Hospitals and clinics need to disinfect wards, isolation rooms and theatres between patients without keeping a person in the room. We make equipment to order, one hospital at a time, and want a remote-driven UV-C disinfection robot. The operator stands outside, steers by video, parks the robot, treats the surfaces around it and moves on.

UV-C harms eyes and skin. The light must go out by itself if someone enters or the radio link fails, even with one fault in the switching. An emergency stop must be in reach. Staff wipe the robot daily with chlorine disinfectant, and cups get spilled on it. Floors are smooth, without raised sills. If the robot dies, one person must be able to push it away.

We have metal cutting, forming, welding and machining, 3D printing and an electronics bench. Outside suppliers offer castings, mouldings, extrusions, coatings, circuit boards and catalogue parts.

| Target | Value |
|---|---|
| Volume | 10 a year |
| Overall height | 1,500 mm |
| Footprint, everything included | within 600 × 600 mm |
| Mass | 55 kg |
| Effect | 99% of common bacteria killed in 30 s on facing surfaces up to 2.5 m away |
| Battery draw while treating | 695 W, from a 24 V class supply |
| Treating time per charge | 2.5 h |
| Recharge | within 10 h, 230 V, IEC C13 lead |
| Speed | at least 0.25 m/s |
| Ramps | drive and park on 1:12 |
| Floor | out of flat by 5 mm under one wheel |
| Stability | 50 N sideways at 1.3 m on a level floor |
| Room air | 15 to 30 °C |
| Making cost | €6,000 |

---

**What the ward asks of it**

My mass estimate is about 61 kg, so I size for 600 N rather than the permitted 55 kg.

- Ramp 1:12: 600 × 0.083 = 50 N, plus 18 N rolling drag at an assumed 3%. That is 68 N.
- Sideways push: 50 N × 1.3 m = 65 N·m. At the edge of tipping, two wheels carry everything, about 300 N each.
- Energy: 695 W × 2.5 h = 1.74 kWh.

**Choices that fix the layout**

| Question | Chosen | Rejected, and why |
|---|---|---|
| Battery | two 12.8 V, 80 Ah LiFePO4 blocks in series: 2.05 kWh, 16.8 kg | lead at 35 Wh/kg: 50 kg for the energy alone |
| Light | five upright 100 W lamps in a ring | a one-sided bank with reflector must turn and treat again to cover the room |
| Wheels | two driven, two casters on a rocking beam | one caster: with the weight midway and the caster swung to the far side, 600 N × 82 mm = 49 N·m, so 65 tips it. Four rigid wheels: a driven wheel can lose its load |
| Body | welded stainless box | a plastic shell needs a mould spread over ten a year, and UV-C embrittles it. Painted steel rusts where it chips |

**Enough light, high and low**

At an assumed 30% efficiency, five lamps give 150 W of UV-C. At 2.5 m that is about 150 / (π² × 2.5²) = 2.4 W/m², or 73 J/m² in 30 s, the order that common bacteria need. Three lamps would give 44. The upright tubes start 720 mm above the floor, so a 30 W lamp lies on each side at 328 mm for the low surfaces. A 32 mm column stands in the ring. From between two lamps it hides the lamp behind it, which is 32 mm wide from there. That leaves at most 58 J/m².

**Three-point stance on four wheels**

The drive axle is at the rear. The front beam rocks 1.44° each way until an end meets the floor plate. With casters 350 mm apart, that takes up 350 × sin 1.44° = 8.8 mm under one caster. A hard sideways push brings the beam onto its stop, and the outer caster then holds the robot. With half the weight on the beam, each caster bears 150 N. The beam is 44 × 8 mm at its middle: with the caster wheels swung outward, 150 N × 197 mm / 469 mm³ = 63 MPa, without counting the welded boss, against a yield of 205 MPa.

**What each axis needs**

| Axis | Needs | Has |
|---|---|---|
| Drive wheel, 96 mm | 34 N × 0.048 m = 1.6 N·m | 3.3 N·m rated, 49:1 gearmotor |
| Parking on 1:12 | 25 N × 0.048 m = 1.2 N·m | 0.06 × 49 = 2.9 N·m, spring-applied brake |
| Camera pan, on the ramp | 0.1 kg × 9.81 × 0.079 m × 0.083 = 0.006 N·m | 0.03 N·m |
| Camera tilt | 0.05 kg × 9.81 × 0.042 m = 0.02 N·m | 0.07 N·m |

The gearbox carries no wheel load. A 12 mm axle runs in two 6001 bearings in an aluminium block. The tyre's middle is 30 mm outside the outer bearing's middle: 300 N × 30 mm / 170 mm³ = 53 MPa. Doubled for the keyway's notch, that is 106 MPa, against a fatigue strength of about 240 MPa. Both motors lie in line with their wheels, under the floor, which keeps the width within 600 mm.

**Nobody in the light**

Five motion sensors look out through notches in the cap's rim. Each has two contacts, and so has the radio link. They feed a two-channel latching safety relay that works without the controller. It drops both the inverter's remote input and a contactor in the 230 V line, and either alone darkens the lamps. The robot travels dark, because motion sensors need a standing base. Once the relay has set, a buzzer sounds for 20 s in the dark before the lamps light, so that anyone there can stir and drop the relay. It sits on the lid, as the steel box would muffle it: 85 dB at 1 m leaves 85 − 20 log 2.5 = 77 dB at 2.5 m.

Two stop buttons in series sit on the lid, at the right front and the left rear, and either cuts lamps and wheels. With the first alone, a hand from the left would have to reach round the lamps.

**Pieces a ten-a-year shop can make**

The €6,000 aim rules out dedicated tooling, so nearly everything is cut, bent, sawn or machined from stock. Stainless 304 takes UV-C and wiping, if chlorine is rinsed off. Will the buyer's staff do that? If not, 316L has to be tried. Chlorine attacks the bare aluminium hubs, collar, lamp guide and camera head, which must become stainless and so add about 3 kg.

| Family | Material | Process | What it asks of the shape |
|---|---|---|---|
| Frame posts, rails | stainless 304 | 20 mm square tube, sawn | square ends, weld vents |
| Walls, deck, floor, cap disc | stainless 304, 1 to 2.5 mm | laser cut | flat, edges broken 0.2 mm |
| Door, jamb, cap rim | stainless 304 | laser cut, rolled | single curvature |
| Lid, trays, brackets | stainless 304 | laser cut, bent | relieved corners |
| Rail hoop, lamp guard bows | stainless 304 rod, 8 mm | bent | 12 mm bend radius |
| Column, lamp cups | stainless 304 tube | sawn; cups also turned | plain round sections |
| Axles, post foot | stainless 304 | turned | round, few second operations |
| Bearing blocks | aluminium 6061-T6 | milled | both bores from one set-up |
| Hubs, collar, camera head | aluminium 6061-T6 | turned | round |
| Shelf, lamp guide, grille | aluminium 5052-H32 | laser cut; shelf also bent | saves mass where nothing is welded |
| Lamp bushes | silicone | cut from sheet | flat profile |
| Two circuit boards | FR4 | ordered bare, assembled | no switch's plug fits a socket that feeds a load |

Lamps, ballasts, batteries, inverter, charger, motors, casters, camera and radio link are catalogue parts.

**Heat and spills in one box**

About 695 − 560 = 135 W stays inside. At an assumed 30 m³/h, the air warms by 135 / (1.2 × 1005 × 0.0083) = 13 K. An 80 mm fan blows in through a filter, and air leaves through floor slots and a deck grille. A tray under the grille drains through the floor. The deck overhangs the door by 3 mm, the lid has a hollow seal, and each upright lamp's holder has an O-ring in a cup.

**Leads that cross a door, a column and a joint**

The ballasts hang on the door. Their loom drops in a free loop beside the hinges, clipped at both ends. Motor leads pass split glands in the floor with their plugs on. Two cables climb the column, one only for the interlock. Tilt and camera leads pass through the pan motor's hollow shaft.

**Building it and getting back in**

1. Weld and passivate the box.
2. Bolt on the drive units and the caster beam, then fit the wall fittings and side lamps.
3. Slide the batteries in over the door sill and clamp them.
4. Slide in the loaded shelf and hang the door.
5. Build lid, rail and column on the bench and screw them down. Add lamps, then cap and camera.

For service, the front door swings 95° and brings the ballasts out. The upright lamps pull out upwards once cap and guide are off.

**Check against the brief**

| Target | Verdict |
|---|---|
| 10 a year | met: no dedicated tooling |
| Height | met: 1,500 mm |
| Footprint | met: 497 × 534 mm, with guards and switch hood |
| Mass 55 kg | **missed**: about 61 kg estimated, and 64 once stainless replaces the aluminium outside; to be weighed |
| 99% in 30 s at 2.5 m | to be tested; 73 J/m² calculated, without the shade that lamps and column cast, and at most 58 behind the column; if short, it needs lamps that give more UV-C per watt |
| 695 W | to be tested; 560 W of lamps leaves 135 W for losses and controls; as the ballasts take 230 V × 2.7 A = 621 W and the controls about 15 W, the inverter must be over 91% efficient |
| 2.5 h | met by calculation when new: 2,048 / 695 = 2.9 h; batteries faded below 85% must be replaced |
| Recharge | met by calculation: 80 Ah / 10 A = 8 h, through a C14 inlet |
| Speed | met: 0.30 m/s |
| Ramp | torque and brake met; tyre grip to be tested |
| Floor | met: 7.7 mm at worst, with both caster wheels swung inward to 306 mm apart |
| 50 N push | met by calculation: the outer caster touches the floor at least 153 mm from the middle, less about 10 for the lean; 600 N × 0.14 m = 84 N·m against 65 |
| Lamps out by themselves, one fault | two cut-offs; a sensor gone blind opens neither channel, which presence radar must make good; sensor coverage to be tested; **missed** for a person who keeps still through the tone |
| Emergency stop | height met: two on the lid, 607 mm above the floor, where ISO 13850 asks for 600 to 1,700; reach to be tried: from the left or right one is 267 − 140 = 127 mm in from the lamp guard, from the rear 212 − 100 = 112 mm, from the front 267 − 100 = 167 mm |
| Wiping, spills | to be tested; the fan's mesh in the right wall has no hood yet, and needs one |
| Pushed by hand | to be tested; gearbox drag adds to the 68 N on a ramp |
| 15 to 30 °C | to be tested; 30 + 13 = 43 °C inside, to be compared with the units' ratings |
| €6,000 | not costed, so the parts list has to be priced before release; stock sections, catalogue units and no wheel encoders serve it |

Trade-offs, of which the first two and the last stay open:

- The stainless box adds to the mass, which is about 6 kg over, and 9 once stainless replaces the aluminium outside. Will the buyer take 64 kg? If not, thinner sheet, and tube in place of solid rod, must take 9 kg out of the stainless pieces; whether they can has to be added up.
- Motion sensors miss a person who keeps still, so the operator must check the room first, and the tone gives anyone there 20 s to stir. A failed transistor could skip that wait, though not the sensors; a second one in series must be added. For a person the tone doesn't rouse, presence radar on all sides, in both channels, has to be tried, at extra cost.
- Without encoders, a gyro holds the heading and the driver corrects the rest.
- The brake levers are under the box, and the caster pedals can trail there too, so the motor brakes do the parking.
- The pan joint's only seal is its narrow seam, so a lip over it has to be drawn before the wiping test.

**What comes next**

The model that follows doesn't have the radar, the second transistor, the fan's hood, the pan joint's lip, the stainless in place of aluminium or any lighter stainless pieces yet. These changes and the three points below hold up its release.

1. Fit the radar, then pull the lamps' plug from the inverter and test with someone behind a bed, who first stirs at the tone and the next time lies still.
2. Try the reach to the stops from all four sides.
3. Weigh the first robot and settle the mass with the buyer.

design.py (build123d, millimetres) builds the pieces and their assembly, and ends with product, the parts list, where each made piece names the folder of its shop programs. Its other words: bodies: what moves as one, the first standing still; joins: how the copies of a body hold; joints: a tree, each at 0 in the pose drawn; after: joints that move first; holds_by: the pair that keeps a setting, or hand, or load; stops: copies that meet at the end of a range; loops: pins that close a linkage; rolls: how it runs on the floor; cables: drawn only; order: each copy with the way it comes from, and how far; show: about six seconds of the product at work; along: threaded on before the wire is fixed; yearly: how many are made in a year; spec: the ratings, loads, sizes and flows of such a product; drives: what moves each axis. Part 1 of 4:

FILE: design.py
"""UV-C room disinfection robot: a welded stainless box on two driven wheels and two casters, with five upright
lamps, two side lamps and a camera. The front is -x, the left side is -y."""
import math

from build123d import *


EDGE, SLIP, SQUEEZE = 0.5, 0.2, 0.35  # lead-in chamfer; play of a tube in its socket; squeeze on a face of rubber
EDGE_BREAK = 0.2  # ground on the cut edges of the large pieces, which aren't tumbled

# ---- Box
HEIGHT = 1500
BOX_L, BOX_W, WALL_T = 424, 400, 1
FLOOR_Z, FLOOR_T = 82, 2.5
FRAME_TOP, DECK_T = 562, 1.5
PROW, NOSE_R = 16, 150  # the front: two facets at this angle, and a round nose
TUBE, TUBE_WALL, TUBE_R, VENT_D = 20, 1.2, 2, 4  # frame tube
FRAME_X, FRAME_Y, FRAME_Z = BOX_L / 2 - WALL_T, BOX_W / 2 - WALL_T, FLOOR_Z + FLOOR_T
POST_X, POST_Y = FRAME_X - TUBE / 2, FRAME_Y - TUBE / 2
POST_L, LONG_RAIL_L, CROSS_RAIL_L = FRAME_TOP - FRAME_Z, 2 * (FRAME_X - TUBE), 2 * (FRAME_Y - TUBE)
WALL_H, DECK_Z = FRAME_TOP - FLOOR_Z, FRAME_TOP + DECK_T
APEX_X = -FRAME_X - FRAME_Y * math.tan(math.radians(PROW))
HATCH_L, HATCH_W, HATCH_R, GASKET_W, GASKET_H = 280, 330, 20, 8, 10  # opening under the lid, and the seal round it
GRILLE_X, GRILLE_L, GRILLE_W, GRILLE_T, GRILLE_SCREW_Y = 184, 204, 24, 3, 95
GRILLE_SLOTS = [(x, y) for x in (-4, 4) for y in (-66, -22, 22, 66)]
GRILLE_SLOT = (40, 4)
DRIP_W, DRIP_H, DRIP_T, DRIP_Z = 28, 12, 1, FRAME_TOP - 17  # tray under the grille
DRAIN_D, DRAIN_WALL, DRAIN_R, DRAIN_Y, DRAIN_X = 8, 1, 24, -130, (178, 142)  # its pipe steps forward, to end clear of the motor
DRAIN_STEP_Z, DRAIN_ANGLE, DRAIN_END = 260, 20, FLOOR_Z - 4
RESET_AT = (-180, -115)
OUTLET_X, OUTLET_SLOT, OUTLET_PITCH, OUTLET_START = -150, (60, 5), 20, 30  # air slots in the floor, on both sides of the caster beam's bracket
OUTLET_Y = [side * (OUTLET_START + k * OUTLET_PITCH) for side in (-1, 1) for k in range(6)]
GLAND_D, GLAND_Y, GLAND_WAY = 20, 22, 6  # split M20 glands, whose nuts pass the motor leads' JST VH plugs; a second way takes the brake switch's lead

# ---- Service door, which is the prow
DOOR_GAP, DOOR_INSET, DOOR_SWING = 1, 0.5, 95
DOOR_H, EAVE = WALL_H - DOOR_GAP, 3  # the door ends under the deck, which sheds spills outside it and keeps it from being lifted off
DOOR_SEAL_T, DOOR_SEAL_H, DOOR_SEAL_PRESS, DOOR_SEAL_Y = 5, 8, 1.2, 188  # along the door's top edge; it presses on the jamb, and at its ends on the posts
DOOR_SEAL_Z = FLOOR_Z + DOOR_H - 1 - DOOR_SEAL_H
JAMB_T, JAMB_H, JAMB_FACE = 1.5, 12, DOOR_GAP - DOOR_SEAL_T + DOOR_SEAL_PRESS
JAMB_Y = FRAME_Y + (JAMB_FACE - JAMB_T) / math.sin(math.radians(PROW))
RIB_T, RIB_Y, SILL_Z = 1.5, 185, FRAME_Z + TUBE  # what runs off the seal's ends falls clear of the ribs
RIB_Z = (SILL_Z - RIB_T, FRAME_TOP - JAMB_H - 3)
HINGE_AT, HINGE_Z, HINGE_D, HINGE_H, HINGE_PIN, HINGE_LEAF, HINGE_T = (-215, 205), (84, 498), 10, 30, 6, 24, 3
STAY_PIVOT, STAY_PIN = Vector(-223, 100, SILL_Z), Vector(-POST_X, 15, SILL_Z)  # on the lower rib, and on the sill
STAY_W, STAY_T, STAY_PLAY, SLEEVE_D, SLEEVE_H, STAY_WASHER_T = 18, 2, 0.3, 8, 3, 1.2
STUD_FLANGE_D, STUD_FLANGE_T, SLEEVE_BORE = 6.5, 0.8, 7  # ISO 13918 PT M5, as welded; the stay's sleeves pass over its flange and seat on the metal
SHIM_T, WAVE_T = 0.3, 0.5  # the stay slides between a PTFE shim and a spring washer, which holds the door where it is put
STAY_SHUT = (STAY_PIN - STAY_PIVOT).length
STAY_OPEN = (STAY_PIN - Vector(HINGE_AT) - (STAY_PIVOT - Vector(HINGE_AT)).rotate(Axis.Z, -DOOR_SWING)).length
LOCK_ALONG, LOCK_Z, LOCK_D, LOCK_FLATS, CAM_L, CAM_T = 52, 323, 16, 14, 48, 3
CAM_WASHER_D, CAM_WASHER_T = 15, 1.5  # covers the cam's square hole
LOCK_IN = Vector(math.cos(math.radians(PROW)), math.sin(math.radians(PROW)))
LOCK_AT = Vector(-FRAME_X, -FRAME_Y, LOCK_Z) + Vector(-LOCK_IN.Y, LOCK_IN.X) * LOCK_ALONG - LOCK_IN * (DOOR_GAP + WALL_T)
LOCK_DEPTH = (Vector(TUBE - TUBE_R - FRAME_X, TUBE - TUBE_R - FRAME_Y) - LOCK_AT).dot(LOCK_IN) + TUBE_R

# ---- Wheels
AXLE_X, WHEEL_D, WHEEL_W, WHEEL_Y = 174, 96, 36, 204
AXLE_Z = WHEEL_D / 2
HUB_D, DISH_D, DISH_DEPTH, HUB_HOLE_D, HUB_HOLE_R = 82, 64, 8, 7, 24
HUB_CAP_D, HUB_CAP_T, HUB_CAP_SEAT = 28, 7, 2.5
PAD_L, PAD_W, PAD_T, PAD_PITCH = 74, 48, 8, (56, 30)
PAD_Z = FLOOR_Z - PAD_T
PAD_HOLES = [(i * PAD_PITCH[0] / 2, j * PAD_PITCH[1] / 2) for i in (-1, 1) for j in (-1, 1)]
CASTER_X, CASTER_Y, CASTER_D, CASTER_W, CASTER_H, TRAIL, CASTER_TURN, CASTER_PLATE_T = -172, 175, 50, 20, 69, 22, -25, 2.5

# ---- Caster beam: it rocks under the floor, so that the box stands on three points and both driven wheels keep their load
BEAM_T, BEAM_W, BEAM_WAIST, SINK_D, SUNK_HEAD_D = 8, 44, 28, 13.6, 13.44  # countersinks for ISO 10642 M6
BEAM_TOP, BEAM_END = CASTER_H + BEAM_T, CASTER_Y + PAD_W / 2
BEAM_SWING = round(math.degrees(math.asin((FLOOR_Z - BEAM_TOP) / BEAM_END)), 2)  # until an end meets the floor plate
PIVOT_D, PIVOT_L, PIVOT_BORE, PIVOT_PLAY, PIVOT_END_PLAY, PIVOT_WASHER_T = 12, 50, 8.2, 0.06, 1, 1.6
BEAM_BUSH_D, BEAM_BUSH_L, BEAM_BUSH_RIM, BEAM_BUSH_RIM_T, BEAM_BUSH_PRESS = 14, 15, 20, 1, 0.06  # ISO 3547 flanged bush, in an H7 bore
BOSS, BOSS_L = 20, PIVOT_L - 2 * BEAM_BUSH_RIM_T - PIVOT_END_PLAY
PIVOT_Z = CASTER_H - BOSS / 2
BRACKET_L, BRACKET_T, BRACKET_H = 40, 3, FLOOR_Z - PIVOT_Z + 12
BRACKET_W = PIVOT_L + 2 * BRACKET_T

# ---- Drive unit, measured outward from the gearbox's face
MOTOR_Y, MOTOR_D, MOTOR_L, GEARBOX_L, MOTOR_PILOT, MOTOR_PCD = 148, 42, 117, 50, 25, 35
BRAKE_L, LEVER_L, LEVER_W, LEVER_T, LEVER_SWING = 18, 36, 8, 3, 30  # spring-applied brake on the motor's tail, and its hand release
LEVER_SWITCH, LEVER_SWITCH_X, PLUNGER_H = (20, 6.4, 9), 21, 1.5  # on the brake's cover, held closed by the raised lever
SHAFT_D, SHAFT_L, SHAFT_FLAT = 8, 22, 3
BLOCK_L, BLOCK_W, EAR_W, EAR_T, BLOCK_UP, COVER_T, COVER_BORE = 48, 44, 72, 10, PAD_Z - AXLE_Z, 2, 24
AXLE_D, BEARING_D, BEARING_W = 12, 28, 8  # ISO 15 bearing 6001, on a js5 seat and in an H7 bore
SPACER_D, SPACER_BORE, SPACER_L = 16, 12.2, 8
OUTER_SPACER_D = BEARING_D - SLIP
SEAT_Z = BLOCK_L - 2 * BEARING_W - SPACER_L
AXLE_START, AXLE_HEAD_D, SOCKET_DEPTH, GRUB_Z, ACCESS_D = 4, 20, 18.5, (9, 18), 6
HUB_Z = WHEEL_Y - MOTOR_Y
AXLE_END, WHEEL_SEAT_D, AXLE_TAP, AXLE_DRILL = HUB_Z + WHEEL_W - DISH_DEPTH - 1, 11.98, 10, 13
KEY, KEY_L, KEY_Z, KEY_DEPTH, KEYWAY_TO = 4, 16, HUB_Z + 11, 2.5, 7.8  # DIN 6885 A

# ---- Lid, guard rail and column
LID_L, LID_W, LID_H, LID_T = 340, 398, 10.5, 2
LID_Z = DECK_Z + LID_H
LID_SCREWS = [(x, y) for x in (-155, 155) for y in (-110, 110)]
STOPS_AT, STOP_D, STOP_KEY = [(-100, 140), (100, -140)], 22, (3.2, 24.1)  # right front and left rear, so that no hand must reach round the lamps
BUZZER_AT, BUZZER_DEPTH = (13, -145), 30  # its bush is as wide as a stop button's
RAIL_X, RAIL_Y, RAIL_Z, RAIL_D, RAIL_R, RAIL_GAP, RAIL_POST_D = 154, 187, 875, 8, 12, 1, 10
RAIL_INSET = RAIL_R * (1 - math.cos(math.radians(45)))
RAIL_POSTS = [(i * (RAIL_X - RAIL_INSET), j * (RAIL_Y - RAIL_INSET)) for i in (-1, 1) for j in (-1, 1)] + [(0, -RAIL_Y), (0, RAIL_Y)]
RAIL_POST_L, RAIL_TAP, RAIL_DRILL = RAIL_Z - RAIL_D / 2 - LID_Z, 12, 15
RAIL_STRIP, RAIL_STRIP_Y, RAIL_STRIP_T = (328, 20), 184, 4  # backs the lid under the posts
COLUMN_D, COLUMN_WALL, WAY_D = 32, 1.5, 26
FOOT_D, FOOT_T, FOOT_BOLT_R, RING_D, RING_T = 80, 4, 30, 196, 6
LAMPS, LAMP_R = 5, 84
LAMP_ANGLES = [36 + k * 360 / LAMPS for k in range(LAMPS)]
GAP_ANGLES = [k * 360 / LAMPS for k in range(LAMPS)]
CUP_D, CUP_WALL, CUP_H = 48, 1.5, 24
SEAL_D, SEAL_CORD, SEAL_GROOVE, SEAL_Z = 41, 2.5, 3.4, CUP_H - 4  # O-ring in the mouth of each cup
CUP_LEAD, CUP_LEAD_ANGLE = 1.8, 20  # ISO 3601-2 lead-in for the O-ring
CUP_BORE = CUP_D - 2 * CUP_WALL
CUP_MOUTH = CUP_BORE + 2 * CUP_LEAD * math.tan(math.radians(CUP_LEAD_ANGLE))
HOLDER_D, HOLDER_H, HOLDER_SCREW, SPIGOT_D, SPIGOT_L, LAMP_BASE_H = 42, 60, 13, 9, 8, 86
GLASS_D, GLASS_PITCH, GLASS_L = 15, 17, 585  # four limbs
GLASS_ACROSS = GLASS_D + math.hypot(GLASS_PITCH, GLASS_PITCH)
FERRULE_Z, FERRULE_H, FERRULE_D = 60, 5, 43.6  # the band that closes a lamp's base
PIN_D, PIN_L, PIN_PITCH = 2.4, 7, (7.9, 6.3)  # four-pin germicidal base
COLLAR_D, COLLAR_H, COLLAR_DEPTH, COLLAR_SCREW_R, COLLAR_GRUB_Z, COLLAR_GRUBS = 64, 30, 25, 24, 12, (60, 180)
COLLAR_TAP, COLLAR_DRILL, COLLAR_KEY, BUNG_H = 10, 12, 300, 8  # a third set screw keys into the tube at this angle
COLUMN_LEAD, INTERLOCK_LEAD = (6, -2.5), (4, 3.5)  # diameter and y of the two cables in the column

# ---- Cap
GUIDE_Z, CAP_D, CAP_H, CAP_T, RIM_T = 1280, 250, 32, 2, 1
CAP_Z = GUIDE_Z + CAP_H
COLUMN_L = GUIDE_Z - COLLAR_H + COLLAR_DEPTH - LID_Z
COLUMN_KEY_Z = COLUMN_L - COLLAR_DEPTH + COLLAR_GRUB_Z
GUIDE_D, GUIDE_T, GUIDE_HOLE_D, PILLAR_R, PILLAR_TURN = 247, 3, 44, 112, 18
BOOT_H, BOOT_T, BOOT_CROWN = CAP_H - CAP_T, 1.5, 3  # the cap bears on the boots, so that a lamp can rise only 2 on its pins
PILLAR_D, PILLAR_L, PILLAR_TAP, PILLAR_DRILL = 10, CAP_H - CAP_T - GUIDE_T, 9, 12
SENSOR_R, SENSOR_PEG, EYE_D, EYE_R, EYE_Z, EYE_DIP = 113, 5, 8, 126, 8.5, 25  # motion sensors: each eye stands outside the rim and looks down
WINDOW_W, WINDOW_Z = EYE_D + 1, EYE_Z + 1.5  # notches, so that the cap drops over the eyes
LINK_X, LINK_L, LINK_W, LINK_H, LINK_SCREW_Y, LINK_LEAD_X = -84, 80, 84, 22, 30, -50
ANTENNA_X, ANTENNA_Y, ANTENNA_D, ANTENNA_L, SMA_D, SMA_L = -110, 35, 9, 82, 6.35, 10  # SMA, 1/4-36 UNS
JACK_L, JACK_NUT_H, SMA_DEPTH = 12, 2, 6  # bulkhead jacks: their own nuts hold the shade, and each plug seats on its jack's end
SHADE_T, SHADE_X, SHADE_DROP = 1.5, (-128, -41), (44, 12)

# ---- Camera post
DOME_D, DOME_EDGE, DOME_H, DOME_R, NECK_D, NECK_H, DOME_SOCKET = 84, 3, 13, 45, 36, 16, 6
DOME_SCREW_R, DOME_TAP, DOME_DRILL, SEAT_T = 23, 7.5, 9.5, 2
PAN_Z, SEAM = 1402, 0.5
MAST_L = PAN_Z - SEAT_T - (CAP_Z + NECK_H - DOME_SOCKET)
PAN_D, PAN_H, PAN_BASE_H, PAN_BORE, PAN_SCREW_R, PAN_LEAD_D = 28, 20, 6, 6, 9.5, 6.5  # both holes pass the leads' JST SH plugs, 5 x 2.8 at most
HEAD_D, HEAD_H, PLUG_T = 36, 38, 2
HEAD_L = HEIGHT - PLUG_T - PAN_Z
SKIRT_BORE, HEAD_BORE, WEB_T, PLUG_L, PLUG_D, PLUG_SCREW_ANGLE = 29, 25, 3, 8, 24.9, 45
TILT_X, TILT_Z, TILT = -79, 1482, 30
ARM_Y, ARM_T, ARM_H, ARM_ENDS, ARM_SCREW_Z, ARM_LEAD_X = 16.5, 2, 20, (-93, 8), 6, -36
ARM_SEAT, HEAD_LEAD_D = ARM_H + 0.2, 8
SERVO_L, SERVO_W, SERVO_H, SERVO_OFFSET, SERVO_PITCH, TAB_T = 23, 12.2, 24, 5.5, 28, 2.5
HORN_Y, HORN_D, HORN_SCREW = 5.3, 16, 5
HANGER_T, HANGER_DROP, HANGER_END, HANGER_SCREW = 1.5, 20, -13, (4.5, -7)
CAMERA_L, CAMERA_W, CAMERA_H, LENS_D = 26, 30, 44, 16

# ---- Side lamps, measured from the wall
SIDE_Z, SIDE_OFF, SIDE_HOLDER_X, SIDE_HOLDER_L, SIDE_GLASS_L = 328, 35, 120, 40, 224
SIDE_GLASS_D, SIDE_GLASS_PITCH = 17, 20  # two limbs
SIDE_SCREWS, SIDE_LEAD_X = [(130, -8), (130, 8)], 150
SADDLE_X, SADDLE_W, SADDLE_T, SADDLE_R, SADDLE_STUD, BUSH_T = (-183, 130), 20, 2, 22, 43, 8
BUSH_PLAY, BUSH_PRESS, BUSH_FOOT = 0.5, 0.7, 30  # the bush is free at its flanks, and squeezed at its crown
GUARD_D, GUARD_X, GUARD_R = 8, (-205, 170), 12
GUARD_OUT = SADDLE_R + SADDLE_T + GUARD_D / 2
SIDE_ROD_L = SADDLE_X[1] - SADDLE_X[0] + SADDLE_W

# ---- Rear wall: y, z, width, height and screw pitch of each fitting
METER, INLET, GAUGE = (-116, 354, 56, 28, 46), (102, 354, 86, 28, 76), (90, 399, 12, 44, 36)
BREAKER_AT, KEY_AT, BUSH_D, BUSH_FLATS = (-58, 361), (90, 435), 12, 10.6
HOOD_W, HOOD_H, HOOD_OUT, HOOD_T = 40, 32, 18, 1.5

# ---- Earth studs on the rear wall, both ledges, the door's upper rib and the lid
EARTH_AT, LEDGE_EARTH_X, RIB_EARTH_AT, LID_EARTH_AT = (30, 354), -165, (-221, 135), (-117, -100)

# ---- Far wall
FAN_AT, FAN, FAN_T, FAN_PITCH = (0, 474), 80, 25, 71.5
FILTER, FILTER_T, FILTER_PITCH = 120, 4, 105  # outside the wall, under four knurled nuts
FAN_SLOTS = [(k * 9, length) for k, length in zip(range(-3, 4), (48, 64, 72, 74, 72, 64, 48))]

# ---- Inside
BATTERY_X, BATTERY_L, BATTERY_W, BATTERY_H, TERMINAL_X, TERMINAL_H, LUG_T = 10, 229, 138, 208, 85, 4, 2
BATTERY_Y, TERMINAL_PITCH, STRAP_OUT, STRAP_Z = BATTERY_W / 2 + 0.5, 70, 25, 120  # both posts are at the end toward the door
TRAY_L, TRAY_W, TRAY_H, TRAY_T = 236, 284, 20, 1.5
RAMP_L, RAMP_H = 82, TUBE - TRAY_T  # the tray's front rises to the sill
BATTERY_TOP = FRAME_Z + TRAY_T + BATTERY_H
TERMINAL_Z = BATTERY_TOP + TERMINAL_H
BAR_L, BAR_W, BAR_H, BAR_T, TIE_Y, TIE_L = 312, 32, 12, 1.5, 147, 228
SHELF_Z, SHELF_L, SHELF_W, SHELF_T, SHELF_LIP, LEDGE_W, LEDGE_H, LEDGE_T = 400, 276, 352, 2, 14, 49, 130, 2
LEDGE_WINDOW, LEDGE_NOTCH, LEDGE_RELIEF = (210, 90), (64, 12), 12
SHELF_TOP, SHELF_SCREW_X, SHELF_SCREW_Y = SHELF_Z + SHELF_T, 110, 159
FLANGE_T = 2
INVERTER_AT, INVERTER, INVERTER_HOLES = (-5, 85), (220, 135, 68), (232, 100)
CHARGER_AT, CHARGER, CHARGER_HOLES = (88, -75), (80, 130, 50), (50, 142)
CONTACTOR_AT, CONTACTOR_D, CONTACTOR_H, CONTACTOR_PITCH, CONTACTOR_STUD_Y = (-10, -16), 44, 52, 56, 13
SAFETY_AT, SAFETY, SAFETY_PITCH, SAFETY_SHOULDER = (-80, 6.5), (78, 17.5, 63), 90, 44
LAMP_CONTACTOR_AT, LAMP_CONTACTOR, LAMP_CONTACTOR_PITCH, LAMP_CONTACTOR_SHOULDER = (-90, -26), (58, 45, 57), 70, 50
STUD_L, PORT_Z, DC_Y, DC_Z = 14, 38, 30, 45
BOARD_AT, BOARD, BOARD_HOLES, BOARD_T, BOARD_LIFT = (-47, -102), (170, 100), (160, 90), 1.6, 18  # just inside the door, its USB socket above the shelf's lip
SOCKETS = {"supply": (42, 41), "left motor": (73, -23), "right motor": (73, 12), "coil": (14, 43), "charger": (-17, 43), "stop": (-31, 43), "fan": (-45, 43),
           "remote": (-63, 43), "meter": (27, -43), "gauge": (13, -43), "key": (-13, -43), "column": (-35, -43), "reset": (-65, -43), "buzzer": (60, -43),
           "left lever": (-5, 32), "right lever": (5, 32), "lamp contactor": (-79.5, 26), "safety": (-68, 9.5)}
CAP_BOARD_D, CAP_BOARD_LIFT, CAP_BOARD_SCREW_R, CAP_BOARD_ANGLES, SENSOR_SOCKET_R = 112, 8, 44, (36, 108, 252, 324), 48
CAP_BOARD_WAY = 36  # the column's cables come up through the board, and plug in on top
CAP_SOCKETS = {"column": (31, 0), "interlock": (0, 31), "pan": (6, -27), "camera": (-14, -24), "tilt": (-14, 24), "link": (LINK_LEAD_X, 0), "contacts": (-41, 0)}

# ---- Ballasts, on a plate inside the door
RACK_X, RACK_W, RACK_T, RACK_H = -240, 196, 1, RIB_Z[1] - SILL_Z
BALLAST_Z, SMALL_BALLAST_Z = [480 - 44 * k for k in range(LAMPS)], (264, 230)
BALLAST_L, BALLAST_H, BALLAST_PITCH, BALLAST_PORT, PORT_H = 150, 30, 160, 68, 18
STRIP_Z, STRIP_L, STRIP_W, STRIP_H, ENTRY_D, ENTRY_DEPTH = 523, 142, 30, 22, 6.5, 6
WAYS = [(k - 5.5) * 11 for k in range(12)]
BUS_L, BUS_W, BUS_H, BUS_AT = 132, 6, 9, [(0, 9), (0, 0), (0, -9)]  # earth, live and neutral
BUS_TOP = STRIP_H - ENTRY_DEPTH
CLIP_D, CLIP_BORE, CLIP_W, CLIP_T, CLIP_REACH, LANE = 22, 17, 14, 1.5, 25, 6  # P-clips that squeeze the loom: eight leads round the 230 V feed
DOOR_CLIP_AT, POST_CLIP_Z = (73, 162), 486

# ---- Standard holes, by thread
CLEAR = {2: 2.4, 2.5: 2.9, 3: 3.4, 4: 4.5, 5: 5.5, 6: 6.6, 8: 8.4}
CORE = {2: 1.6, 3: 2.5, 4: 3.3, 5: 4.2, 6: 5}
CLINCH_HOLE = {3: 4.2, 4: 5.4, 5: 6.4, 6: 8.7}
LOCK_WASHER_T = 0.6
STANDOFF_HOLE = {3: 4.2, 5: 7.1}
UP = (Align.CENTER, Align.CENTER, Align.MIN)
CUT = Mode.SUBTRACT


def polar(r, angle):
    return r * math.cos(math.radians(angle)), r * math.sin(math.radians(angle))


def ring(r, angles):
    return [polar(r, a) for a in angles]


def corners(size, at=(0, 0)):
    """The corners of a rectangle; a pair of points if one side is 0."""
    return sorted({(at[0] + i * size[0] / 2, at[1] + j * size[1] / 2) for i in (-1, 1) for j in (-1, 1)})


def beside(r, angle, across):
    """A point at r and angle, moved along the tangent."""
    return tuple(Vector(polar(r, angle)) + Vector(polar(across, angle + 90)))[:2]


THREE, FOUR = (0, 120, 240), (45, 135, 225, 315)
HOLDER_SCREWS = [beside(LAMP_R, a, s * HOLDER_SCREW) for a in LAMP_ANGLES for s in (-1, 1)]
PILLARS = ring(PILLAR_R, [a + PILLAR_TURN for a in GAP_ANGLES])
SENSOR_SCREWS = [beside(SENSOR_R, a, SENSOR_PEG) for a in GAP_ANGLES]
SHELF_SCREWS = corners((2 * SHELF_SCREW_X, 2 * SHELF_SCREW_Y))
UNIT_SCREWS = [*corners(INVERTER_HOLES, INVERTER_AT), *corners(CHARGER_HOLES, CHARGER_AT), *corners((CONTACTOR_PITCH, 0), CONTACTOR_AT),
               *corners((SAFETY_PITCH, 0), SAFETY_AT), *corners((LAMP_CONTACTOR_PITCH, 0), LAMP_CONTACTOR_AT)]
BALLAST_SCREWS = [p for z in (STRIP_Z, *BALLAST_Z, *SMALL_BALLAST_Z) for p in corners((BALLAST_PITCH, 0), (0, z))]
RACK_SCREWS = [*BALLAST_SCREWS, DOOR_CLIP_AT]
FAN_SCREWS, FILTER_STUDS = (corners((pitch, pitch), FAN_AT) for pitch in (FAN_PITCH, FILTER_PITCH))
LINK_SCREWS, BATTERY_POSTS = corners((0, 2 * LINK_SCREW_Y), (LINK_X, 0)), corners((0, TERMINAL_PITCH), (-TERMINAL_X, 0))
BOARD_SCREWS, CAP_BOARD_SCREWS = corners(BOARD_HOLES) + corners((0, BOARD_HOLES[1])), ring(CAP_BOARD_SCREW_R, CAP_BOARD_ANGLES)
PADS_AT = corners((0, 2 * MOTOR_Y + BLOCK_L), (AXLE_X, 0))
BEAM_HOLES = [(x, side * CASTER_Y + y) for side in (-1, 1) for x, y in PAD_HOLES]
HUB_HOLES = ring(HUB_HOLE_R, range(30, 360, 60))
GLANDS, ANTENNAS = corners((0, 2 * GLAND_Y), (AXLE_X, 0)), corners((0, 2 * ANTENNA_Y), (ANTENNA_X, 0))
SADDLE_STUDS = [(x, y) for x in SADDLE_X for y in (-SADDLE_STUD, SADDLE_STUD)]
SERVO_SCREWS = corners((SERVO_PITCH, 0), (TILT_X + SERVO_OFFSET, 0))
HANGER_SCREWS = corners((2 * HANGER_SCREW[0], 0), (0, HANGER_SCREW[1]))


def fitting_screws(fitting):
    y, z, w, h, pitch = fitting
    return corners((pitch, 0) if w > h else (0, pitch), (y, z))


def fitting_window(fitting):
    y, z, w, h, pitch = fitting
    return (pitch - 11, h - 4) if w > h else (w - 4, pitch - 11)


FITTING_SCREWS = [p for f in (METER, INLET, GAUGE) for p in fitting_screws(f)]


# ================================================================ features
def holes(d, points):
    """Round holes in the sketch that is open."""
    with Locations(*points):
        Circle(d / 2, mode=CUT)


def double_d(d, flats, play=0):
    """Section of a bush with two flats, which keep it from turning; with play, its hole."""
    with BuildSketch() as plan:
        Circle((d + play) / 2)
        Rectangle(flats + play, 2 * d, mode=Mode.INTERSECT)
    return plan.sketch


def switch_holes(points):
    with Locations(*points):
        add(double_d(BUSH_D, BUSH_FLATS, 0.3), mode=CUT)


def flats_on(d, flats, z0, z1):
    """Two flats along a round bush."""
    block(d, d, z0, z1, corners((flats + d, 0)), mode=CUT)


def rounds(d, z0, z1, points=((0, 0),), mode=Mode.ADD):
    """Upright cylinders, added to or cut from the part that is open."""
    with Locations(*[(x, y, min(z0, z1)) for x, y in points]):
        Cylinder(d / 2, abs(z1 - z0), align=UP, mode=mode)


def block(length, width, z0, z1, points=((0, 0),), r=0, mode=Mode.ADD):
    """Upright blocks, with corners of radius r."""
    with BuildSketch(Plane.XY.offset(min(z0, z1))) as plan:
        with Locations(*points):
            RectangleRounded(length, width, r) if r else Rectangle(length, width)
    extrude(plan.sketch, amount=abs(z1 - z0), mode=mode)


def bore(d, depth, at, along, mode=CUT):
    """A cylinder from a point, in any direction."""
    with Locations(Plane(at, z_dir=along)):
        Cylinder(d / 2, depth, align=UP, mode=mode)


def turned(profile, mode=Mode.ADD):
    """Revolves a closed profile of (radius, z) about Z."""
    with BuildSketch(Plane.XZ) as half:
        Polygon(*profile, align=None)
    revolve(half.sketch, Axis.Z, mode=mode)


def bent(points, t, r=None):
    """Section of bent sheet: one face runs through points, the metal lies to the left. The inside radius is r, or one thickness."""
    r = r or t
    ways = [(Vector(b) - Vector(a)).normalized() for a, b in zip(points, points[1:])]
    lefts = [Vector(-w.Y, w.X) for w in ways]
    others = [Vector(p) + (a + b) * (t / (1 + a.dot(b))) for p, a, b in zip(points, [lefts[0], *lefts], [*lefts, lefts[-1]])]
    with BuildSketch() as section:
        Polygon(*points, *[(q.X, q.Y) for q in others[::-1]], align=None)
        for p, q, a, b in zip(points[1:], others[1:], ways, ways[1:]):
            outside, inside = (p, q) if a.cross(b).Z > 0 else (q, p)
            fillet(section.vertices().sort_by_distance(outside)[0], r + t)
            fillet(section.vertices().sort_by_distance(inside)[0], r)
    return section.sketch


def channel(width, height, t):
    return bent([(-width / 2, height), (-width / 2, 0), (width / 2, 0), (width / 2, height)], t)


def pan(length, width, height, t):
    """Sheet with four flanges up and relieved corners."""
    extrude(Plane.XZ * channel(length, height, t), amount=width / 2 - 3 * t, both=True)
    extrude(Plane.YZ * channel(width, height, t), amount=length / 2 - 3 * t, both=True)


def break_edges(panel):
    """Chamfers the outline of a flat piece on both faces."""
    faces = panel.faces().sort_by(Axis.Z)
    chamfer(faces[0].outer_wire().edges() + faces[-1].outer_wire().edges(), EDGE_BREAK)


def break_slots(panel):
    """Chamfers the air slots of a flat piece on its outer face, which lies at z = 0."""
    slots = [wire for wire in panel.faces().sort_by(Axis.Z)[0].inner_wires() if wire.edges().filter_by(GeomType.LINE)]
    chamfer([edge for wire in slots for edge in wire.edges()], EDGE_BREAK)


def break_skin(faces):
    """Chamfers the outline of a bent piece round these faces, which join each other at its bends."""
    edges = [edge for face in faces for edge in face.outer_wire().edges()]
    chamfer([edge for edge in edges if edges.count(edge) == 1], EDGE_BREAK)


def prow_line(gap, half_width):
    """Left end, apex and right end of the prow, gap outside the floor's edge."""
    apex = APEX_X - gap / math.cos(math.radians(PROW))
    ends = apex + half_width * math.tan(math.radians(PROW))
    return [(ends, -half_width), (apex, 0), (ends, half_width)]


def prow_plan(gap=0, half_width=FRAME_Y, back=FRAME_X):
    with BuildSketch() as plan:
        Polygon((back, -half_width), (back, half_width), *prow_line(gap, half_width)[::-1], align=None)
        fillet(plan.vertices().sort_by(Axis.X)[0], NOSE_R + gap)
    return plan.sketch


def round_tube(d, wall, length):
    with BuildPart() as tube:
        rounds(d, 0, length)
        rounds(d - 2 * wall, 0, length, mode=CUT)
    return tube.part


def bent_rod(d, points, r, wall=0):
    with BuildPart() as rod:
        with BuildLine() as path:
            FilletPolyline(*points, radius=r)
        with BuildSketch(Plane(points[0], z_dir=Vector(points[1]) - Vector(points[0]))):
            Circle(d / 2)
            if wall:
                Circle(d / 2 - wall, mode=CUT)
        sweep(path=path.wire())
    return rod.part


# ================================================================ the box: TIG welded, stainless 304
def frame_tube(length):
    with BuildPart() as tube:
        block(TUBE, TUBE, 0, length, r=TUBE_R)
        block(TUBE - 2 * TUBE_WALL, TUBE - 2 * TUBE_WALL, 0, length, r=TUBE_R - TUBE_WALL, mode=CUT)
        bore(VENT_D, TUBE / 2, (0, 0, length / 2), (1, 0, 0))  # lets the air out in welding
    return tube.part


def make_frame_post():
    return frame_tube(POST_L)


def make_long_rail():
    return frame_tube(LONG_RAIL_L)


def make_cross_rail():
    return frame_tube(CROSS_RAIL_L)


def make_floor():
    with BuildPart() as floor:
        with BuildSketch():
            add(prow_plan())
            holes(CLINCH_HOLE[6], corners((0, 2 * TIE_Y), (BATTERY_X, 0)))
            holes(GLAND_D + 0.3, GLANDS)
            holes(DRAIN_D + SLIP, [(DRAIN_X[1], DRAIN_Y)])
            holes(CLEAR[6], [(x + u, y + v) for x, y in PADS_AT for u, v in PAD_HOLES])  # room for the tap and the screws' tips
            with Locations(*[(OUTLET_X, y) for y in OUTLET_Y]):
                SlotOverall(*OUTLET_SLOT, mode=CUT)
        extrude(amount=FLOOR_T)
        break_edges(floor)
        break_slots(floor)
    return floor.part


def make_wheel_pad():
    with BuildPart() as pad:
        block(PAD_L, PAD_W, 0, PAD_T, r=4)
        rounds(6, 0, PAD_T, PAD_HOLES, CUT)
    return pad.part


def side_wall_plan():
    """A side wall seen from the left, with its y as the height above the ground."""
    with BuildSketch() as plan:
        with Locations((0, FLOOR_Z + WALL_H / 2)):
            Rectangle(2 * FRAME_X, WALL_H)
        holes(CLEAR[6], [(x, SIDE_Z + y) for x, y in SADDLE_STUDS])
        holes(CLEAR[4], [(x, SIDE_Z + y) for x, y in SIDE_SCREWS])
        holes(SPIGOT_D + EDGE, [(SIDE_LEAD_X, SIDE_Z)])
    return plan.sketch


def make_left_wall():
    with BuildPart() as wall:
        extrude(side_wall_plan(), amount=WALL_T)
        break_edges(wall)
    return wall.part


def make_right_wall():
    with BuildPart() as wall:
        with BuildSketch():
            add(side_wall_plan())
            holes(CLEAR[4], FAN_SCREWS)
            holes(4, FILTER_STUDS)
            for up, length in FAN_SLOTS:
                with Locations((FAN_AT[0], FAN_AT[1] + up)):
                    SlotOverall(length, 5, mode=CUT)
        extrude(amount=WALL_T)
        break_edges(wall)
        break_slots(wall)
    return wall.part


def make_rear_wall():
    with BuildPart() as wall:
        with BuildSketch():
            with Locations((0, FLOOR_Z + WALL_H / 2)):
                Rectangle(2 * FRAME_Y, WALL_H)
            for fitting in (METER, INLET, GAUGE):
                with Locations(fitting[:2]):
                    RectangleRounded(*fitting_window(fitting), 0.5, mode=CUT)
            holes(CLINCH_HOLE[3], FITTING_SCREWS)
            switch_holes([BREAKER_AT, KEY_AT])
            holes(4, [EARTH_AT])
        extrude(amount=WALL_T)
        break_edges(wall)
    return wall.part


def make_deck():
    with BuildPart() as deck:
        with BuildSketch() as plan:
            add(prow_plan(DOOR_GAP + WALL_T + EAVE))
            fillet([v for v in plan.vertices() if v.X < 0 and abs(v.Y) > RIB_Y], EAVE)
            RectangleRounded(HATCH_L, HATCH_W, HATCH_R, mode=CUT)
            holes(STANDOFF_HOLE[5], LID_SCREWS)
            switch_holes([RESET_AT])
            holes(CLINCH_HOLE[3], corners((0, 2 * GRILLE_SCREW_Y), (GRILLE_X, 0)))
            with Locations((GRILLE_X, 0)):
                RectangleRounded(14, 176, 2, mode=CUT)
        extrude(amount=DECK_T)
        break_edges(deck)
    return deck.part


def make_vent_grille():
    with BuildPart() as grille:
        with BuildSketch():
            RectangleRounded(GRILLE_W, GRILLE_L, 4)
            holes(CLEAR[3], corners((0, 2 * GRILLE_SCREW_Y)))
            with Locations(*GRILLE_SLOTS):
                SlotOverall(*GRILLE_SLOT, rotation=90, mode=CUT)
        extrude(amount=GRILLE_T)
    return grille.part


def make_drip_tray():
    """An angle, seam welded to the frame's three top rails at the rear: they close its back and its ends."""
    with BuildPart() as tray:
        front, back = FRAME_X - TUBE - DRIP_W, FRAME_X - TUBE
        extrude(Plane.XZ * bent([(front, DRIP_H), (front, 0), (back, 0)], DRIP_T), amount=CROSS_RAIL_L / 2, both=True)
        rounds(DRAIN_D + SLIP, 0, DRIP_T, [(DRAIN_X[0], DRAIN_Y)], CUT)
    return tray.part


DRAIN_PATH = [(DRAIN_X[0], 0, DRIP_Z + DRIP_T), (DRAIN_X[0], 0, DRAIN_STEP_Z),
              (DRAIN_X[1], 0, DRAIN_STEP_Z - (DRAIN_X[0] - DRAIN_X[1]) / math.tan(math.radians(DRAIN_ANGLE))), (DRAIN_X[1], 0, DRAIN_END)]


def make_drain_pipe():
    return bent_rod(DRAIN_D, DRAIN_PATH, DRAIN_R, DRAIN_WALL)


def make_switch_hood():
    with BuildPart() as hood:
        extrude(Plane.XZ * channel(HOOD_W, HOOD_OUT, HOOD_T), amount=HOOD_H / 2, both=True)
        fillet(hood.edges().filter_by(Axis.X).group_by(Axis.Z)[-1], 4)
        extrude(double_d(BUSH_D, BUSH_FLATS, 0.3), amount=HOOD_T, mode=CUT)
    return hood.part


def rolled_door():
    """The door before its edges are broken."""
    with BuildPart() as door:
        extrude(bent(prow_line(DOOR_GAP, FRAME_Y - DOOR_INSET), WALL_T, NOSE_R + DOOR_GAP), amount=DOOR_H)
        fillet([e for e in door.edges() if abs(e.length - WALL_T) < 0.01 and abs(e.center().Y) > RIB_Y], 3)
        facet = Plane(LOCK_AT - Vector(0, 0, FLOOR_Z), (-LOCK_IN.Y, LOCK_IN.X, 0), LOCK_IN)
        extrude(facet * double_d(LOCK_D, LOCK_FLATS, 0.2), amount=2 * WALL_T, both=True, mode=CUT)
    return door.part


def make_door():
    with BuildPart() as door:
        add(rolled_door())
        break_skin(door.faces().sort_by(SortBy.AREA)[-6:])  # two facets and the nose, outside and inside
    return door.part


def make_door_jamb():
    """Seam welded under the deck from post to post: the face that the door's seal presses on."""
    with BuildPart() as jamb:
        back = JAMB_FACE - JAMB_T
        extrude(bent(prow_line(back, JAMB_Y), JAMB_T, NOSE_R + back), amount=JAMB_H)
    return jamb.part


def make_door_rib():
    with BuildPart() as rib:
        extrude(prow_plan(DOOR_GAP, RIB_Y, -FRAME_X), amount=RIB_T)
        rounds(4, 0, RIB_T, [RIB_EARTH_AT], CUT)
    return rib.part


def make_door_stay():
    """The end of its slot stops the door."""
    with BuildPart() as stay:
        with BuildSketch():
            SlotCenterPoint((STAY_OPEN / 2, 0), (0, 0), STAY_W)
            holes(SLEEVE_D + STAY_PLAY, [(0, 0)])
            SlotCenterPoint(((STAY_SHUT - 3 + STAY_OPEN) / 2, 0), (STAY_OPEN - STAY_PLAY / 2, 0), SLEEVE_D + STAY_PLAY, mode=CUT)
        extrude(amount=STAY_T)
    return stay.part


# ================================================================ the caster beam
def make_caster_beam():
    with BuildPart() as beam:
        with BuildSketch() as plan:
            half = [(BEAM_WAIST / 2, PAD_W / 2 - CASTER_Y), (BEAM_W / 2, -BRACKET_L / 2), (BEAM_W / 2, BRACKET_L / 2), (BEAM_WAIST / 2, CASTER_Y - PAD_W / 2)]
            Polygon(*half, *[(-x, -y) for x, y in half], align=None)
            with Locations(*corners((0, 2 * CASTER_Y))):
                RectangleRounded(PAD_L, PAD_W, 4)
            fillet([v for v in plan.vertices() if abs(v.X) < BEAM_W / 2 - 1], 10)
        extrude(amount=BEAM_T)
        break_edges(beam)
        with Locations(*[(x, y, BEAM_T) for x, y in BEAM_HOLES]):
            CounterSinkHole(CLEAR[6] / 2, SINK_D / 2, counter_sink_angle=90)
    return beam.part


def make_beam_boss():
    with BuildPart() as boss:
        block(BOSS, BOSS, 0, BOSS_L)
        rounds(BEAM_BUSH_D, 0, BOSS_L, mode=CUT)
        chamfer(boss.edges().filter_by(GeomType.CIRCLE), EDGE)
    return boss.part


def make_beam_bracket():
    """Built cheeks up, and welded under the floor and the front rail. The bolt clamps the pivot's sleeve between its cheeks."""
    with BuildPart() as bracket:
        extrude(Plane.XZ * channel(BRACKET_W, BRACKET_H, BRACKET_T), amount=BRACKET_L / 2, both=True)
        fillet(bracket.edges().filter_by(Axis.X).group_by(Axis.Z)[-1], 10)
        bore(CLEAR[8], BRACKET_W, (-BRACKET_W / 2, 0, FLOOR_Z - PIVOT_Z), (1, 0, 0))
    return bracket.part


# ================================================================ the drive units
def make_bearing_block():
    with BuildPart() as body:
        with BuildSketch():
            with Locations((0, (BLOCK_UP - BLOCK_W / 2) / 2)):
                Rectangle(BLOCK_W, BLOCK_UP + BLOCK_W / 2)
            with Locations((0, BLOCK_UP - EAR_T / 2)):
                Rectangle(EAR_W, EAR_T)
            holes(CLEAR[4], ring(MOTOR_PCD / 2, FOUR))
        extrude(amount=BLOCK_L)
        pilot, seat = MOTOR_PILOT / 2, BEARING_D / 2
        turned([(0, 0), (pilot + EDGE, 0), (pilot, EDGE), (pilot, SEAT_Z), (seat, SEAT_Z), (seat, BLOCK_L - EDGE), (seat + EDGE, BLOCK_L), (0, BLOCK_L)], CUT)
        for x, z in PAD_HOLES:
            bore(CLEAR[6], EAR_T, (x, BLOCK_UP, BLOCK_L / 2 + z), (0, -1, 0))
        for z in GRUB_Z:
            bore(ACCESS_D, BLOCK_W / 2, (0, 0, z), (0, -1, 0))
    return body.part


def make_bearing_cover():
    with BuildPart() as cover:
        with BuildSketch():
            RectangleRounded(BLOCK_W, BLOCK_W, 6)
            holes(COVER_BORE, [(0, 0)])
            holes(CLEAR[4], ring(MOTOR_PCD / 2, FOUR))
        extrude(amount=COVER_T)
    return cover.part


AXLE_PROFILE = [(WHEEL_SEAT_D / 2 - EDGE, AXLE_END), (WHEEL_SEAT_D / 2, AXLE_END - EDGE), (WHEEL_SEAT_D / 2, BLOCK_L + 2), (AXLE_D / 2, BLOCK_L + 1),
                (AXLE_D / 2, SEAT_Z), (SPACER_D / 2, SEAT_Z), (SPACER_D / 2, SEAT_Z - 1), (AXLE_HEAD_D / 2 - EDGE, SEAT_Z - 1),
                (AXLE_HEAD_D / 2, SEAT_Z - 1 - EDGE), (AXLE_HEAD_D / 2, AXLE_START)]


def make_axle():
    with BuildPart() as axle:
        socket = [(SHAFT_D / 2 + EDGE, AXLE_START), (SHAFT_D / 2, AXLE_START + EDGE), (SHAFT_D / 2, AXLE_START + SOCKET_DEPTH), (0, AXLE_START + SOCKET_DEPTH)]
        turned([(0, AXLE_END), *AXLE_PROFILE, *socket])
        rounds(5, AXLE_END, AXLE_END - AXLE_TAP, mode=CUT)
        rounds(CORE[5], AXLE_END, AXLE_END - AXLE_DRILL, mode=CUT)
        for z in GRUB_Z:
            bore(5, AXLE_HEAD_D, (0, 0, z), (0, -1, 0))
        with BuildSketch(Plane((0, AXLE_D / 2 - KEY_DEPTH, KEY_Z), x_dir=(0, 0, 1), z_dir=(0, 1, 0))):
            SlotOverall(KEY_L, KEY)
        extrude(amount=KEY, mode=CUT)
    return axle.part


def sleeve(d, inside, length):
    """Profile of a ring with a lead-in at the top of its bore."""
    return [(inside / 2, 0), (d / 2, 0), (d / 2, length), (inside / 2 + EDGE, length), (inside / 2, length - EDGE)]


def make_axle_spacer():
    with BuildPart() as spacer:
        turned(sleeve(SPACER_D, SPACER_BORE, SPACER_L))
    return spacer.part


def make_bearing_spacer():
    with BuildPart() as spacer:
        turned(sleeve(OUTER_SPACER_D, COVER_BORE, SPACER_L))
    return spacer.part


def make_wheel_hub():
    with BuildPart() as hub:
        r, dish, floor = HUB_D / 2, DISH_D / 2, WHEEL_W - DISH_DEPTH
        turned([(AXLE_D / 2 + EDGE, 0), (r - 1, 0), (r, 1), (r, WHEEL_W - 1), (r - 1, WHEEL_W), (dish + 2, WHEEL_W), (dish, WHEEL_W - 2), (dish, floor),
                (AXLE_D / 2, floor), (AXLE_D / 2, EDGE)])
        with Locations(*HUB_HOLES):
            Hole(HUB_HOLE_D / 2, WHEEL_W)
        block(KEYWAY_TO, KEY, 0, floor, [(KEYWAY_TO / 2, 0)], mode=CUT)
    return hub.part


def make_hub_cap():
    with BuildPart() as cap:
        r = HUB_CAP_D / 2
        turned([(0, 0), (r, 0), (r, HUB_CAP_T - 2), (r - 2, HUB_CAP_T), (0, HUB_CAP_T)])
        with Locations((0, 0, HUB_CAP_T)):
            CounterBoreHole(CLEAR[5] / 2, 5, HUB_CAP_T - HUB_CAP_SEAT)
    return cap.part


# ================================================================ what carries the electrics
def make_battery_tray():
    """A battery slides out up the ramp and over the sill; held down by the bar, it can't climb the ramp."""
    with BuildPart() as tray:
        foot, top = Vector(-TRAY_L / 2, 0), Vector(-TRAY_L / 2 - RAMP_L, RAMP_H)
        section = bent([tuple(top)[:2], tuple(foot)[:2], (TRAY_L / 2, 0), (TRAY_L / 2, TRAY_H)], TRAY_T)
        extrude(Plane.XZ * section, amount=TRAY_W / 2 - 3 * TRAY_T, both=True)
        extrude(Plane.YZ * channel(TRAY_W, TRAY_H, TRAY_T), amount=TRAY_L / 2 - 3 * TRAY_T, both=True)
        with BuildSketch(Plane(((foot.X + top.X) / 2, 0, RAMP_H / 2), (RAMP_L, 0, -RAMP_H), (RAMP_H, 0, RAMP_L))):  # over the floor's air slots
            with Locations(*[(0, y) for y in OUTLET_Y]):
                SlotOverall(*OUTLET_SLOT)
        extrude(amount=2 * TRAY_T, both=True, mode=CUT)
    return tray.part


def make_battery_bar():
    with BuildPart() as bar:
        extrude(Plane.XZ * channel(BAR_W, BAR_H, BAR_T), amount=BAR_L / 2, both=True)
        rounds(CLEAR[6], 0, BAR_T, corners((0, 2 * TIE_Y)), CUT)
    return bar.part


def make_shelf_ledge():
    """Its apron backs the wall and carries the side lamp. It has each hole at both ends, to serve left and right."""
    with BuildPart() as ledge:
        extrude(Plane.YZ * bent([(0, -LEDGE_H), (0, 0), (-LEDGE_W, 0)], LEDGE_T), amount=LONG_RAIL_L / 2, both=True)
        rounds(CLINCH_HOLE[5], 0, -LEDGE_T, corners((2 * SHELF_SCREW_X, 0), (0, SHELF_SCREW_Y - FRAME_Y)), CUT)
        block(LEDGE_NOTCH[0], 2 * LEDGE_NOTCH[1], 0, -LEDGE_T, [(0, -LEDGE_W)], r=4, mode=CUT)  # passes the battery bar
        block(2 * LEDGE_RELIEF, 2 * (LEDGE_W - TUBE), 0, -LEDGE_T, corners((LONG_RAIL_L, 0), (0, -LEDGE_W)), r=4, mode=CUT)  # clears the door's loom
        with BuildSketch(Plane.XZ) as cuts:
            with Locations((0, -LEDGE_H / 2)):
                RectangleRounded(*LEDGE_WINDOW, 8)
            for d, points in ((6, SADDLE_STUDS), (CLEAR[4], SIDE_SCREWS), (SPIGOT_D + EDGE, [(SIDE_LEAD_X, 0)]), (4, [(LEDGE_EARTH_X, 0)])):
                with Locations(*[(s * x, SIDE_Z - SHELF_Z + y) for x, y in points for s in (-1, 1)]):
                    Circle(d / 2)
        extrude(cuts.sketch, amount=LEDGE_T, mode=CUT)
    return ledge.part


def make_shelf():
    with BuildPart() as shelf:
        extrude(Plane.XZ * channel(SHELF_L, SHELF_LIP, SHELF_T), amount=SHELF_W / 2, both=True)
        rounds(CLEAR[5], 0, SHELF_T, SHELF_SCREWS, CUT)
        rounds(CLINCH_HOLE[4], 0, SHELF_T, UNIT_SCREWS, CUT)
        rounds(STANDOFF_HOLE[3], 0, SHELF_T, [(BOARD_AT[0] + x, BOARD_AT[1] + y) for x, y in BOARD_SCREWS], CUT)
    return shelf.part

def make_ballast_rack():
    """Seen from inside the box, with its y as the height above the ground. Welded to the door's ribs and stitched to both facets, it makes a stiff box of the nose."""
    with BuildPart() as rack:
        with BuildSketch():
            with Locations((0, SILL_Z + RACK_H / 2)):
                Rectangle(RACK_W, RACK_H)
            holes(CLINCH_HOLE[4], RACK_SCREWS)
        extrude(amount=RACK_T)
    return rack.part


def make_control_board():
    with BuildPart() as board:
        with BuildSketch():
            RectangleRounded(*BOARD, 3)
            holes(3.2, BOARD_SCREWS)
        extrude(amount=BOARD_T)
    return board.part


def make_cap_board():
    with BuildPart() as board:
        with BuildSketch():
            Circle(CAP_BOARD_D / 2)
            holes(CAP_BOARD_WAY, [(0, 0)])
            holes(3.2, CAP_BOARD_SCREWS)
        extrude(amount=BOARD_T)
    return board.part


# ================================================================ lid, rail and column
def holder_holes(z0, z1):
    """What the lid and the ring under it have in common."""
    rounds(WAY_D, z0, z1, mode=CUT)
    rounds(SPIGOT_D + EDGE, z0, z1, ring(LAMP_R, LAMP_ANGLES), CUT)
    rounds(CLEAR[4], z0, z1, HOLDER_SCREWS, CUT)


def bent_lid():
    """The lid before its edges are broken."""
    with BuildPart() as lid:
        pan(LID_L, LID_W, LID_H, LID_T)
        holder_holes(0, LID_T)
        rounds(CLEAR[6], 0, LID_T, ring(FOOT_BOLT_R, GAP_ANGLES), CUT)
        rounds(CLEAR[5], 0, LID_T, LID_SCREWS + RAIL_POSTS, CUT)
        rounds(STOP_D + 0.3, 0, LID_T, [(x, -y) for x, y in [*STOPS_AT, BUZZER_AT]], CUT)
        notch = STOP_KEY[1] - (STOP_D + 0.3) / 2
        block(notch, STOP_KEY[0], 0, LID_T, [(x + notch / 2, -y) for x, y in STOPS_AT], mode=CUT)
        rounds(4, 0, LID_T, [(LID_EARTH_AT[0], -LID_EARTH_AT[1])], CUT)
    return lid.part


def make_lid():
    """Built flanges up, and fitted the other way round."""
    with BuildPart() as lid:
        add(bent_lid())
        flanges = [lid.faces().sort_by(axis)[end] for axis in (Axis.X, Axis.Y) for end in (0, -1)]
        bends = lid.faces().filter_by(GeomType.CYLINDER).sort_by(SortBy.AREA)[-4:]
        break_skin([lid.faces().sort_by(Axis.Z)[0], *bends, *flanges])  # the outside
    return lid.part


def make_backing_ring():
    with BuildPart() as plate:
        rounds(RING_D, 0, RING_T)
        holder_holes(0, RING_T)
        rounds(6, 0, RING_T, ring(FOOT_BOLT_R, GAP_ANGLES), CUT)
    return plate.part


def make_rail_strip():
    with BuildPart() as strip:
        block(*RAIL_STRIP, 0, RAIL_STRIP_T, r=3)
        rounds(CLEAR[5], 0, RAIL_STRIP_T, [(x, y - RAIL_STRIP_Y) for x, y in RAIL_POSTS if y > 0], CUT)
    return strip.part


RAIL_PATH = [(RAIL_GAP / 2, RAIL_Y, 0), (RAIL_X, RAIL_Y, 0), (RAIL_X, -RAIL_Y, 0), (-RAIL_X, -RAIL_Y, 0), (-RAIL_X, RAIL_Y, 0), (-RAIL_GAP / 2, RAIL_Y, 0)]


def make_rail_hoop():
    return bent_rod(RAIL_D, RAIL_PATH, RAIL_R)


def make_rail_post():
    with BuildPart() as post:
        rounds(RAIL_POST_D, 0, RAIL_POST_L)
        rounds(5, 0, RAIL_TAP, mode=CUT)
        rounds(CORE[5], 0, RAIL_DRILL, mode=CUT)
    return post.part


def make_lamp_cup():
    """Its mouth is wider than the free O-ring, which the holder carries in."""
    with BuildPart() as cup:
        turned([(CUP_BORE / 2, 0), (CUP_D / 2, 0), (CUP_D / 2, CUP_H), (CUP_MOUTH / 2, CUP_H), (CUP_BORE / 2, CUP_H - CUP_LEAD)])
    return cup.part


def make_column_tube():
    with BuildPart() as tube:
        add(round_tube(COLUMN_D, COLUMN_WALL, COLUMN_L))
        bore(5 + SLIP, COLUMN_D, (0, 0, COLUMN_KEY_Z), polar(1, COLLAR_KEY))
    return tube.part


def make_column_foot():
    with BuildPart() as foot:
        with BuildSketch():
            Circle(FOOT_D / 2)
            holes(COLUMN_D + SLIP, [(0, 0)])
            holes(CLEAR[6], ring(FOOT_BOLT_R, GAP_ANGLES))
        extrude(amount=FOOT_T)
    return foot.part


def make_column_collar():
    with BuildPart() as collar:
        r, socket = COLLAR_D / 2, (COLUMN_D + SLIP) / 2
        turned([(socket + 1, 0), (r - 3, 0), (r, 3), (r, COLLAR_H), (WAY_D / 2, COLLAR_H), (WAY_D / 2, COLLAR_DEPTH), (socket, COLLAR_DEPTH), (socket, 1)])
        rounds(4, COLLAR_H, COLLAR_H - COLLAR_TAP, ring(COLLAR_SCREW_R, THREE), CUT)
        rounds(CORE[4], COLLAR_H, COLLAR_H - COLLAR_DRILL, ring(COLLAR_SCREW_R, THREE), CUT)
        for angle in (*COLLAR_GRUBS, COLLAR_KEY):
            bore(5, r, (0, 0, COLLAR_GRUB_Z), polar(1, angle))
    return collar.part


# ================================================================ cap and camera
def make_lamp_guide():
    with BuildPart() as guide:
        with BuildSketch():
            Circle(GUIDE_D / 2)
            holes(WAY_D, [(0, 0)])
            holes(GUIDE_HOLE_D, ring(LAMP_R, LAMP_ANGLES))
            holes(CLEAR[4], ring(COLLAR_SCREW_R, THREE) + PILLARS)
            holes(CLEAR[3], SENSOR_SCREWS + [beside(SENSOR_R, a, -SENSOR_PEG) for a in GAP_ANGLES])
            holes(STANDOFF_HOLE[3], CAP_BOARD_SCREWS)
        extrude(amount=GUIDE_T)
    return guide.part


def make_cap_disc():
    with BuildPart() as disc:
        with BuildSketch():
            Circle(CAP_D / 2)
            holes(WAY_D, [(0, 0)])
            holes(CLEAR[4], ring(DOME_SCREW_R, THREE))
            holes(CLEAR[3], LINK_SCREWS)
            holes(SPIGOT_D + EDGE, [(LINK_LEAD_X, 0)])
        extrude(amount=CAP_T)
        break_edges(disc)
    return disc.part


def make_cap_pillar():
    with BuildPart() as pillar:
        rounds(PILLAR_D, 0, PILLAR_L)
        rounds(4, 0, PILLAR_TAP, mode=CUT)
        rounds(CORE[4], 0, PILLAR_DRILL, mode=CUT)
    return pillar.part


def make_cap_rim():
    with BuildPart() as rim:
        add(round_tube(CAP_D, RIM_T, CAP_H - CAP_T))
        chamfer(rim.edges().group_by(Axis.Z)[0], EDGE_BREAK)
        for angle in GAP_ANGLES:
            with BuildSketch(Plane((0, 0, 0), polar(1, angle + 90), polar(1, angle))):
                SlotCenterPoint((0, 0), (0, WINDOW_Z), WINDOW_W)
            extrude(amount=CAP_D, mode=CUT)
    return rim.part


def make_link_shade():
    with BuildPart() as shade:
        (front, rear), (long, short) = SHADE_X, SHADE_DROP
        extrude(Plane.XZ * bent([(rear, -short), (rear, 0), (front, 0), (front, -long)], SHADE_T), amount=LINK_W / 2 + 2, both=True)
        fillet([e for e in shade.edges().filter_by(Axis.X) if abs(e.length - SHADE_T) < 0.01 and -round(e.center().Z, 2) in SHADE_DROP], 4)
        rounds(CLEAR[6], 0, -SHADE_T, ANTENNAS, CUT)
    return shade.part


def make_post_foot():
    with BuildPart() as foot:
        socket, seat = (COLUMN_D + SLIP) / 2, NECK_H - DOME_SOCKET
        with BuildSketch(Plane.XZ):
            with BuildLine():
                Polyline((NECK_D / 2, DOME_H), (NECK_D / 2, NECK_H), (socket + EDGE, NECK_H), (socket, NECK_H - EDGE), (socket, seat), (WAY_D / 2, seat),
                         (WAY_D / 2, 0), (DOME_D / 2, 0), (DOME_D / 2, DOME_EDGE))
                RadiusArc((DOME_D / 2, DOME_EDGE), (NECK_D / 2, DOME_H), -DOME_R)
            make_face()
        revolve(axis=Axis.Z)
        rounds(4, 0, DOME_TAP, ring(DOME_SCREW_R, THREE), CUT)
        rounds(CORE[4], 0, DOME_DRILL, ring(DOME_SCREW_R, THREE), CUT)
    return foot.part


def make_post_tube():
    return round_tube(COLUMN_D, COLUMN_WALL, MAST_L)


def make_motor_seat():
    with BuildPart() as seat:
        with BuildSketch():
            Circle(COLUMN_D / 2)
            holes(HEAD_LEAD_D, [(0, 0)])
            holes(CLEAR[2.5], ring(PAN_SCREW_R, FOUR))
            holes(PAN_LEAD_D, [(PAN_SCREW_R, 0)])
        extrude(amount=SEAT_T)
    return seat.part
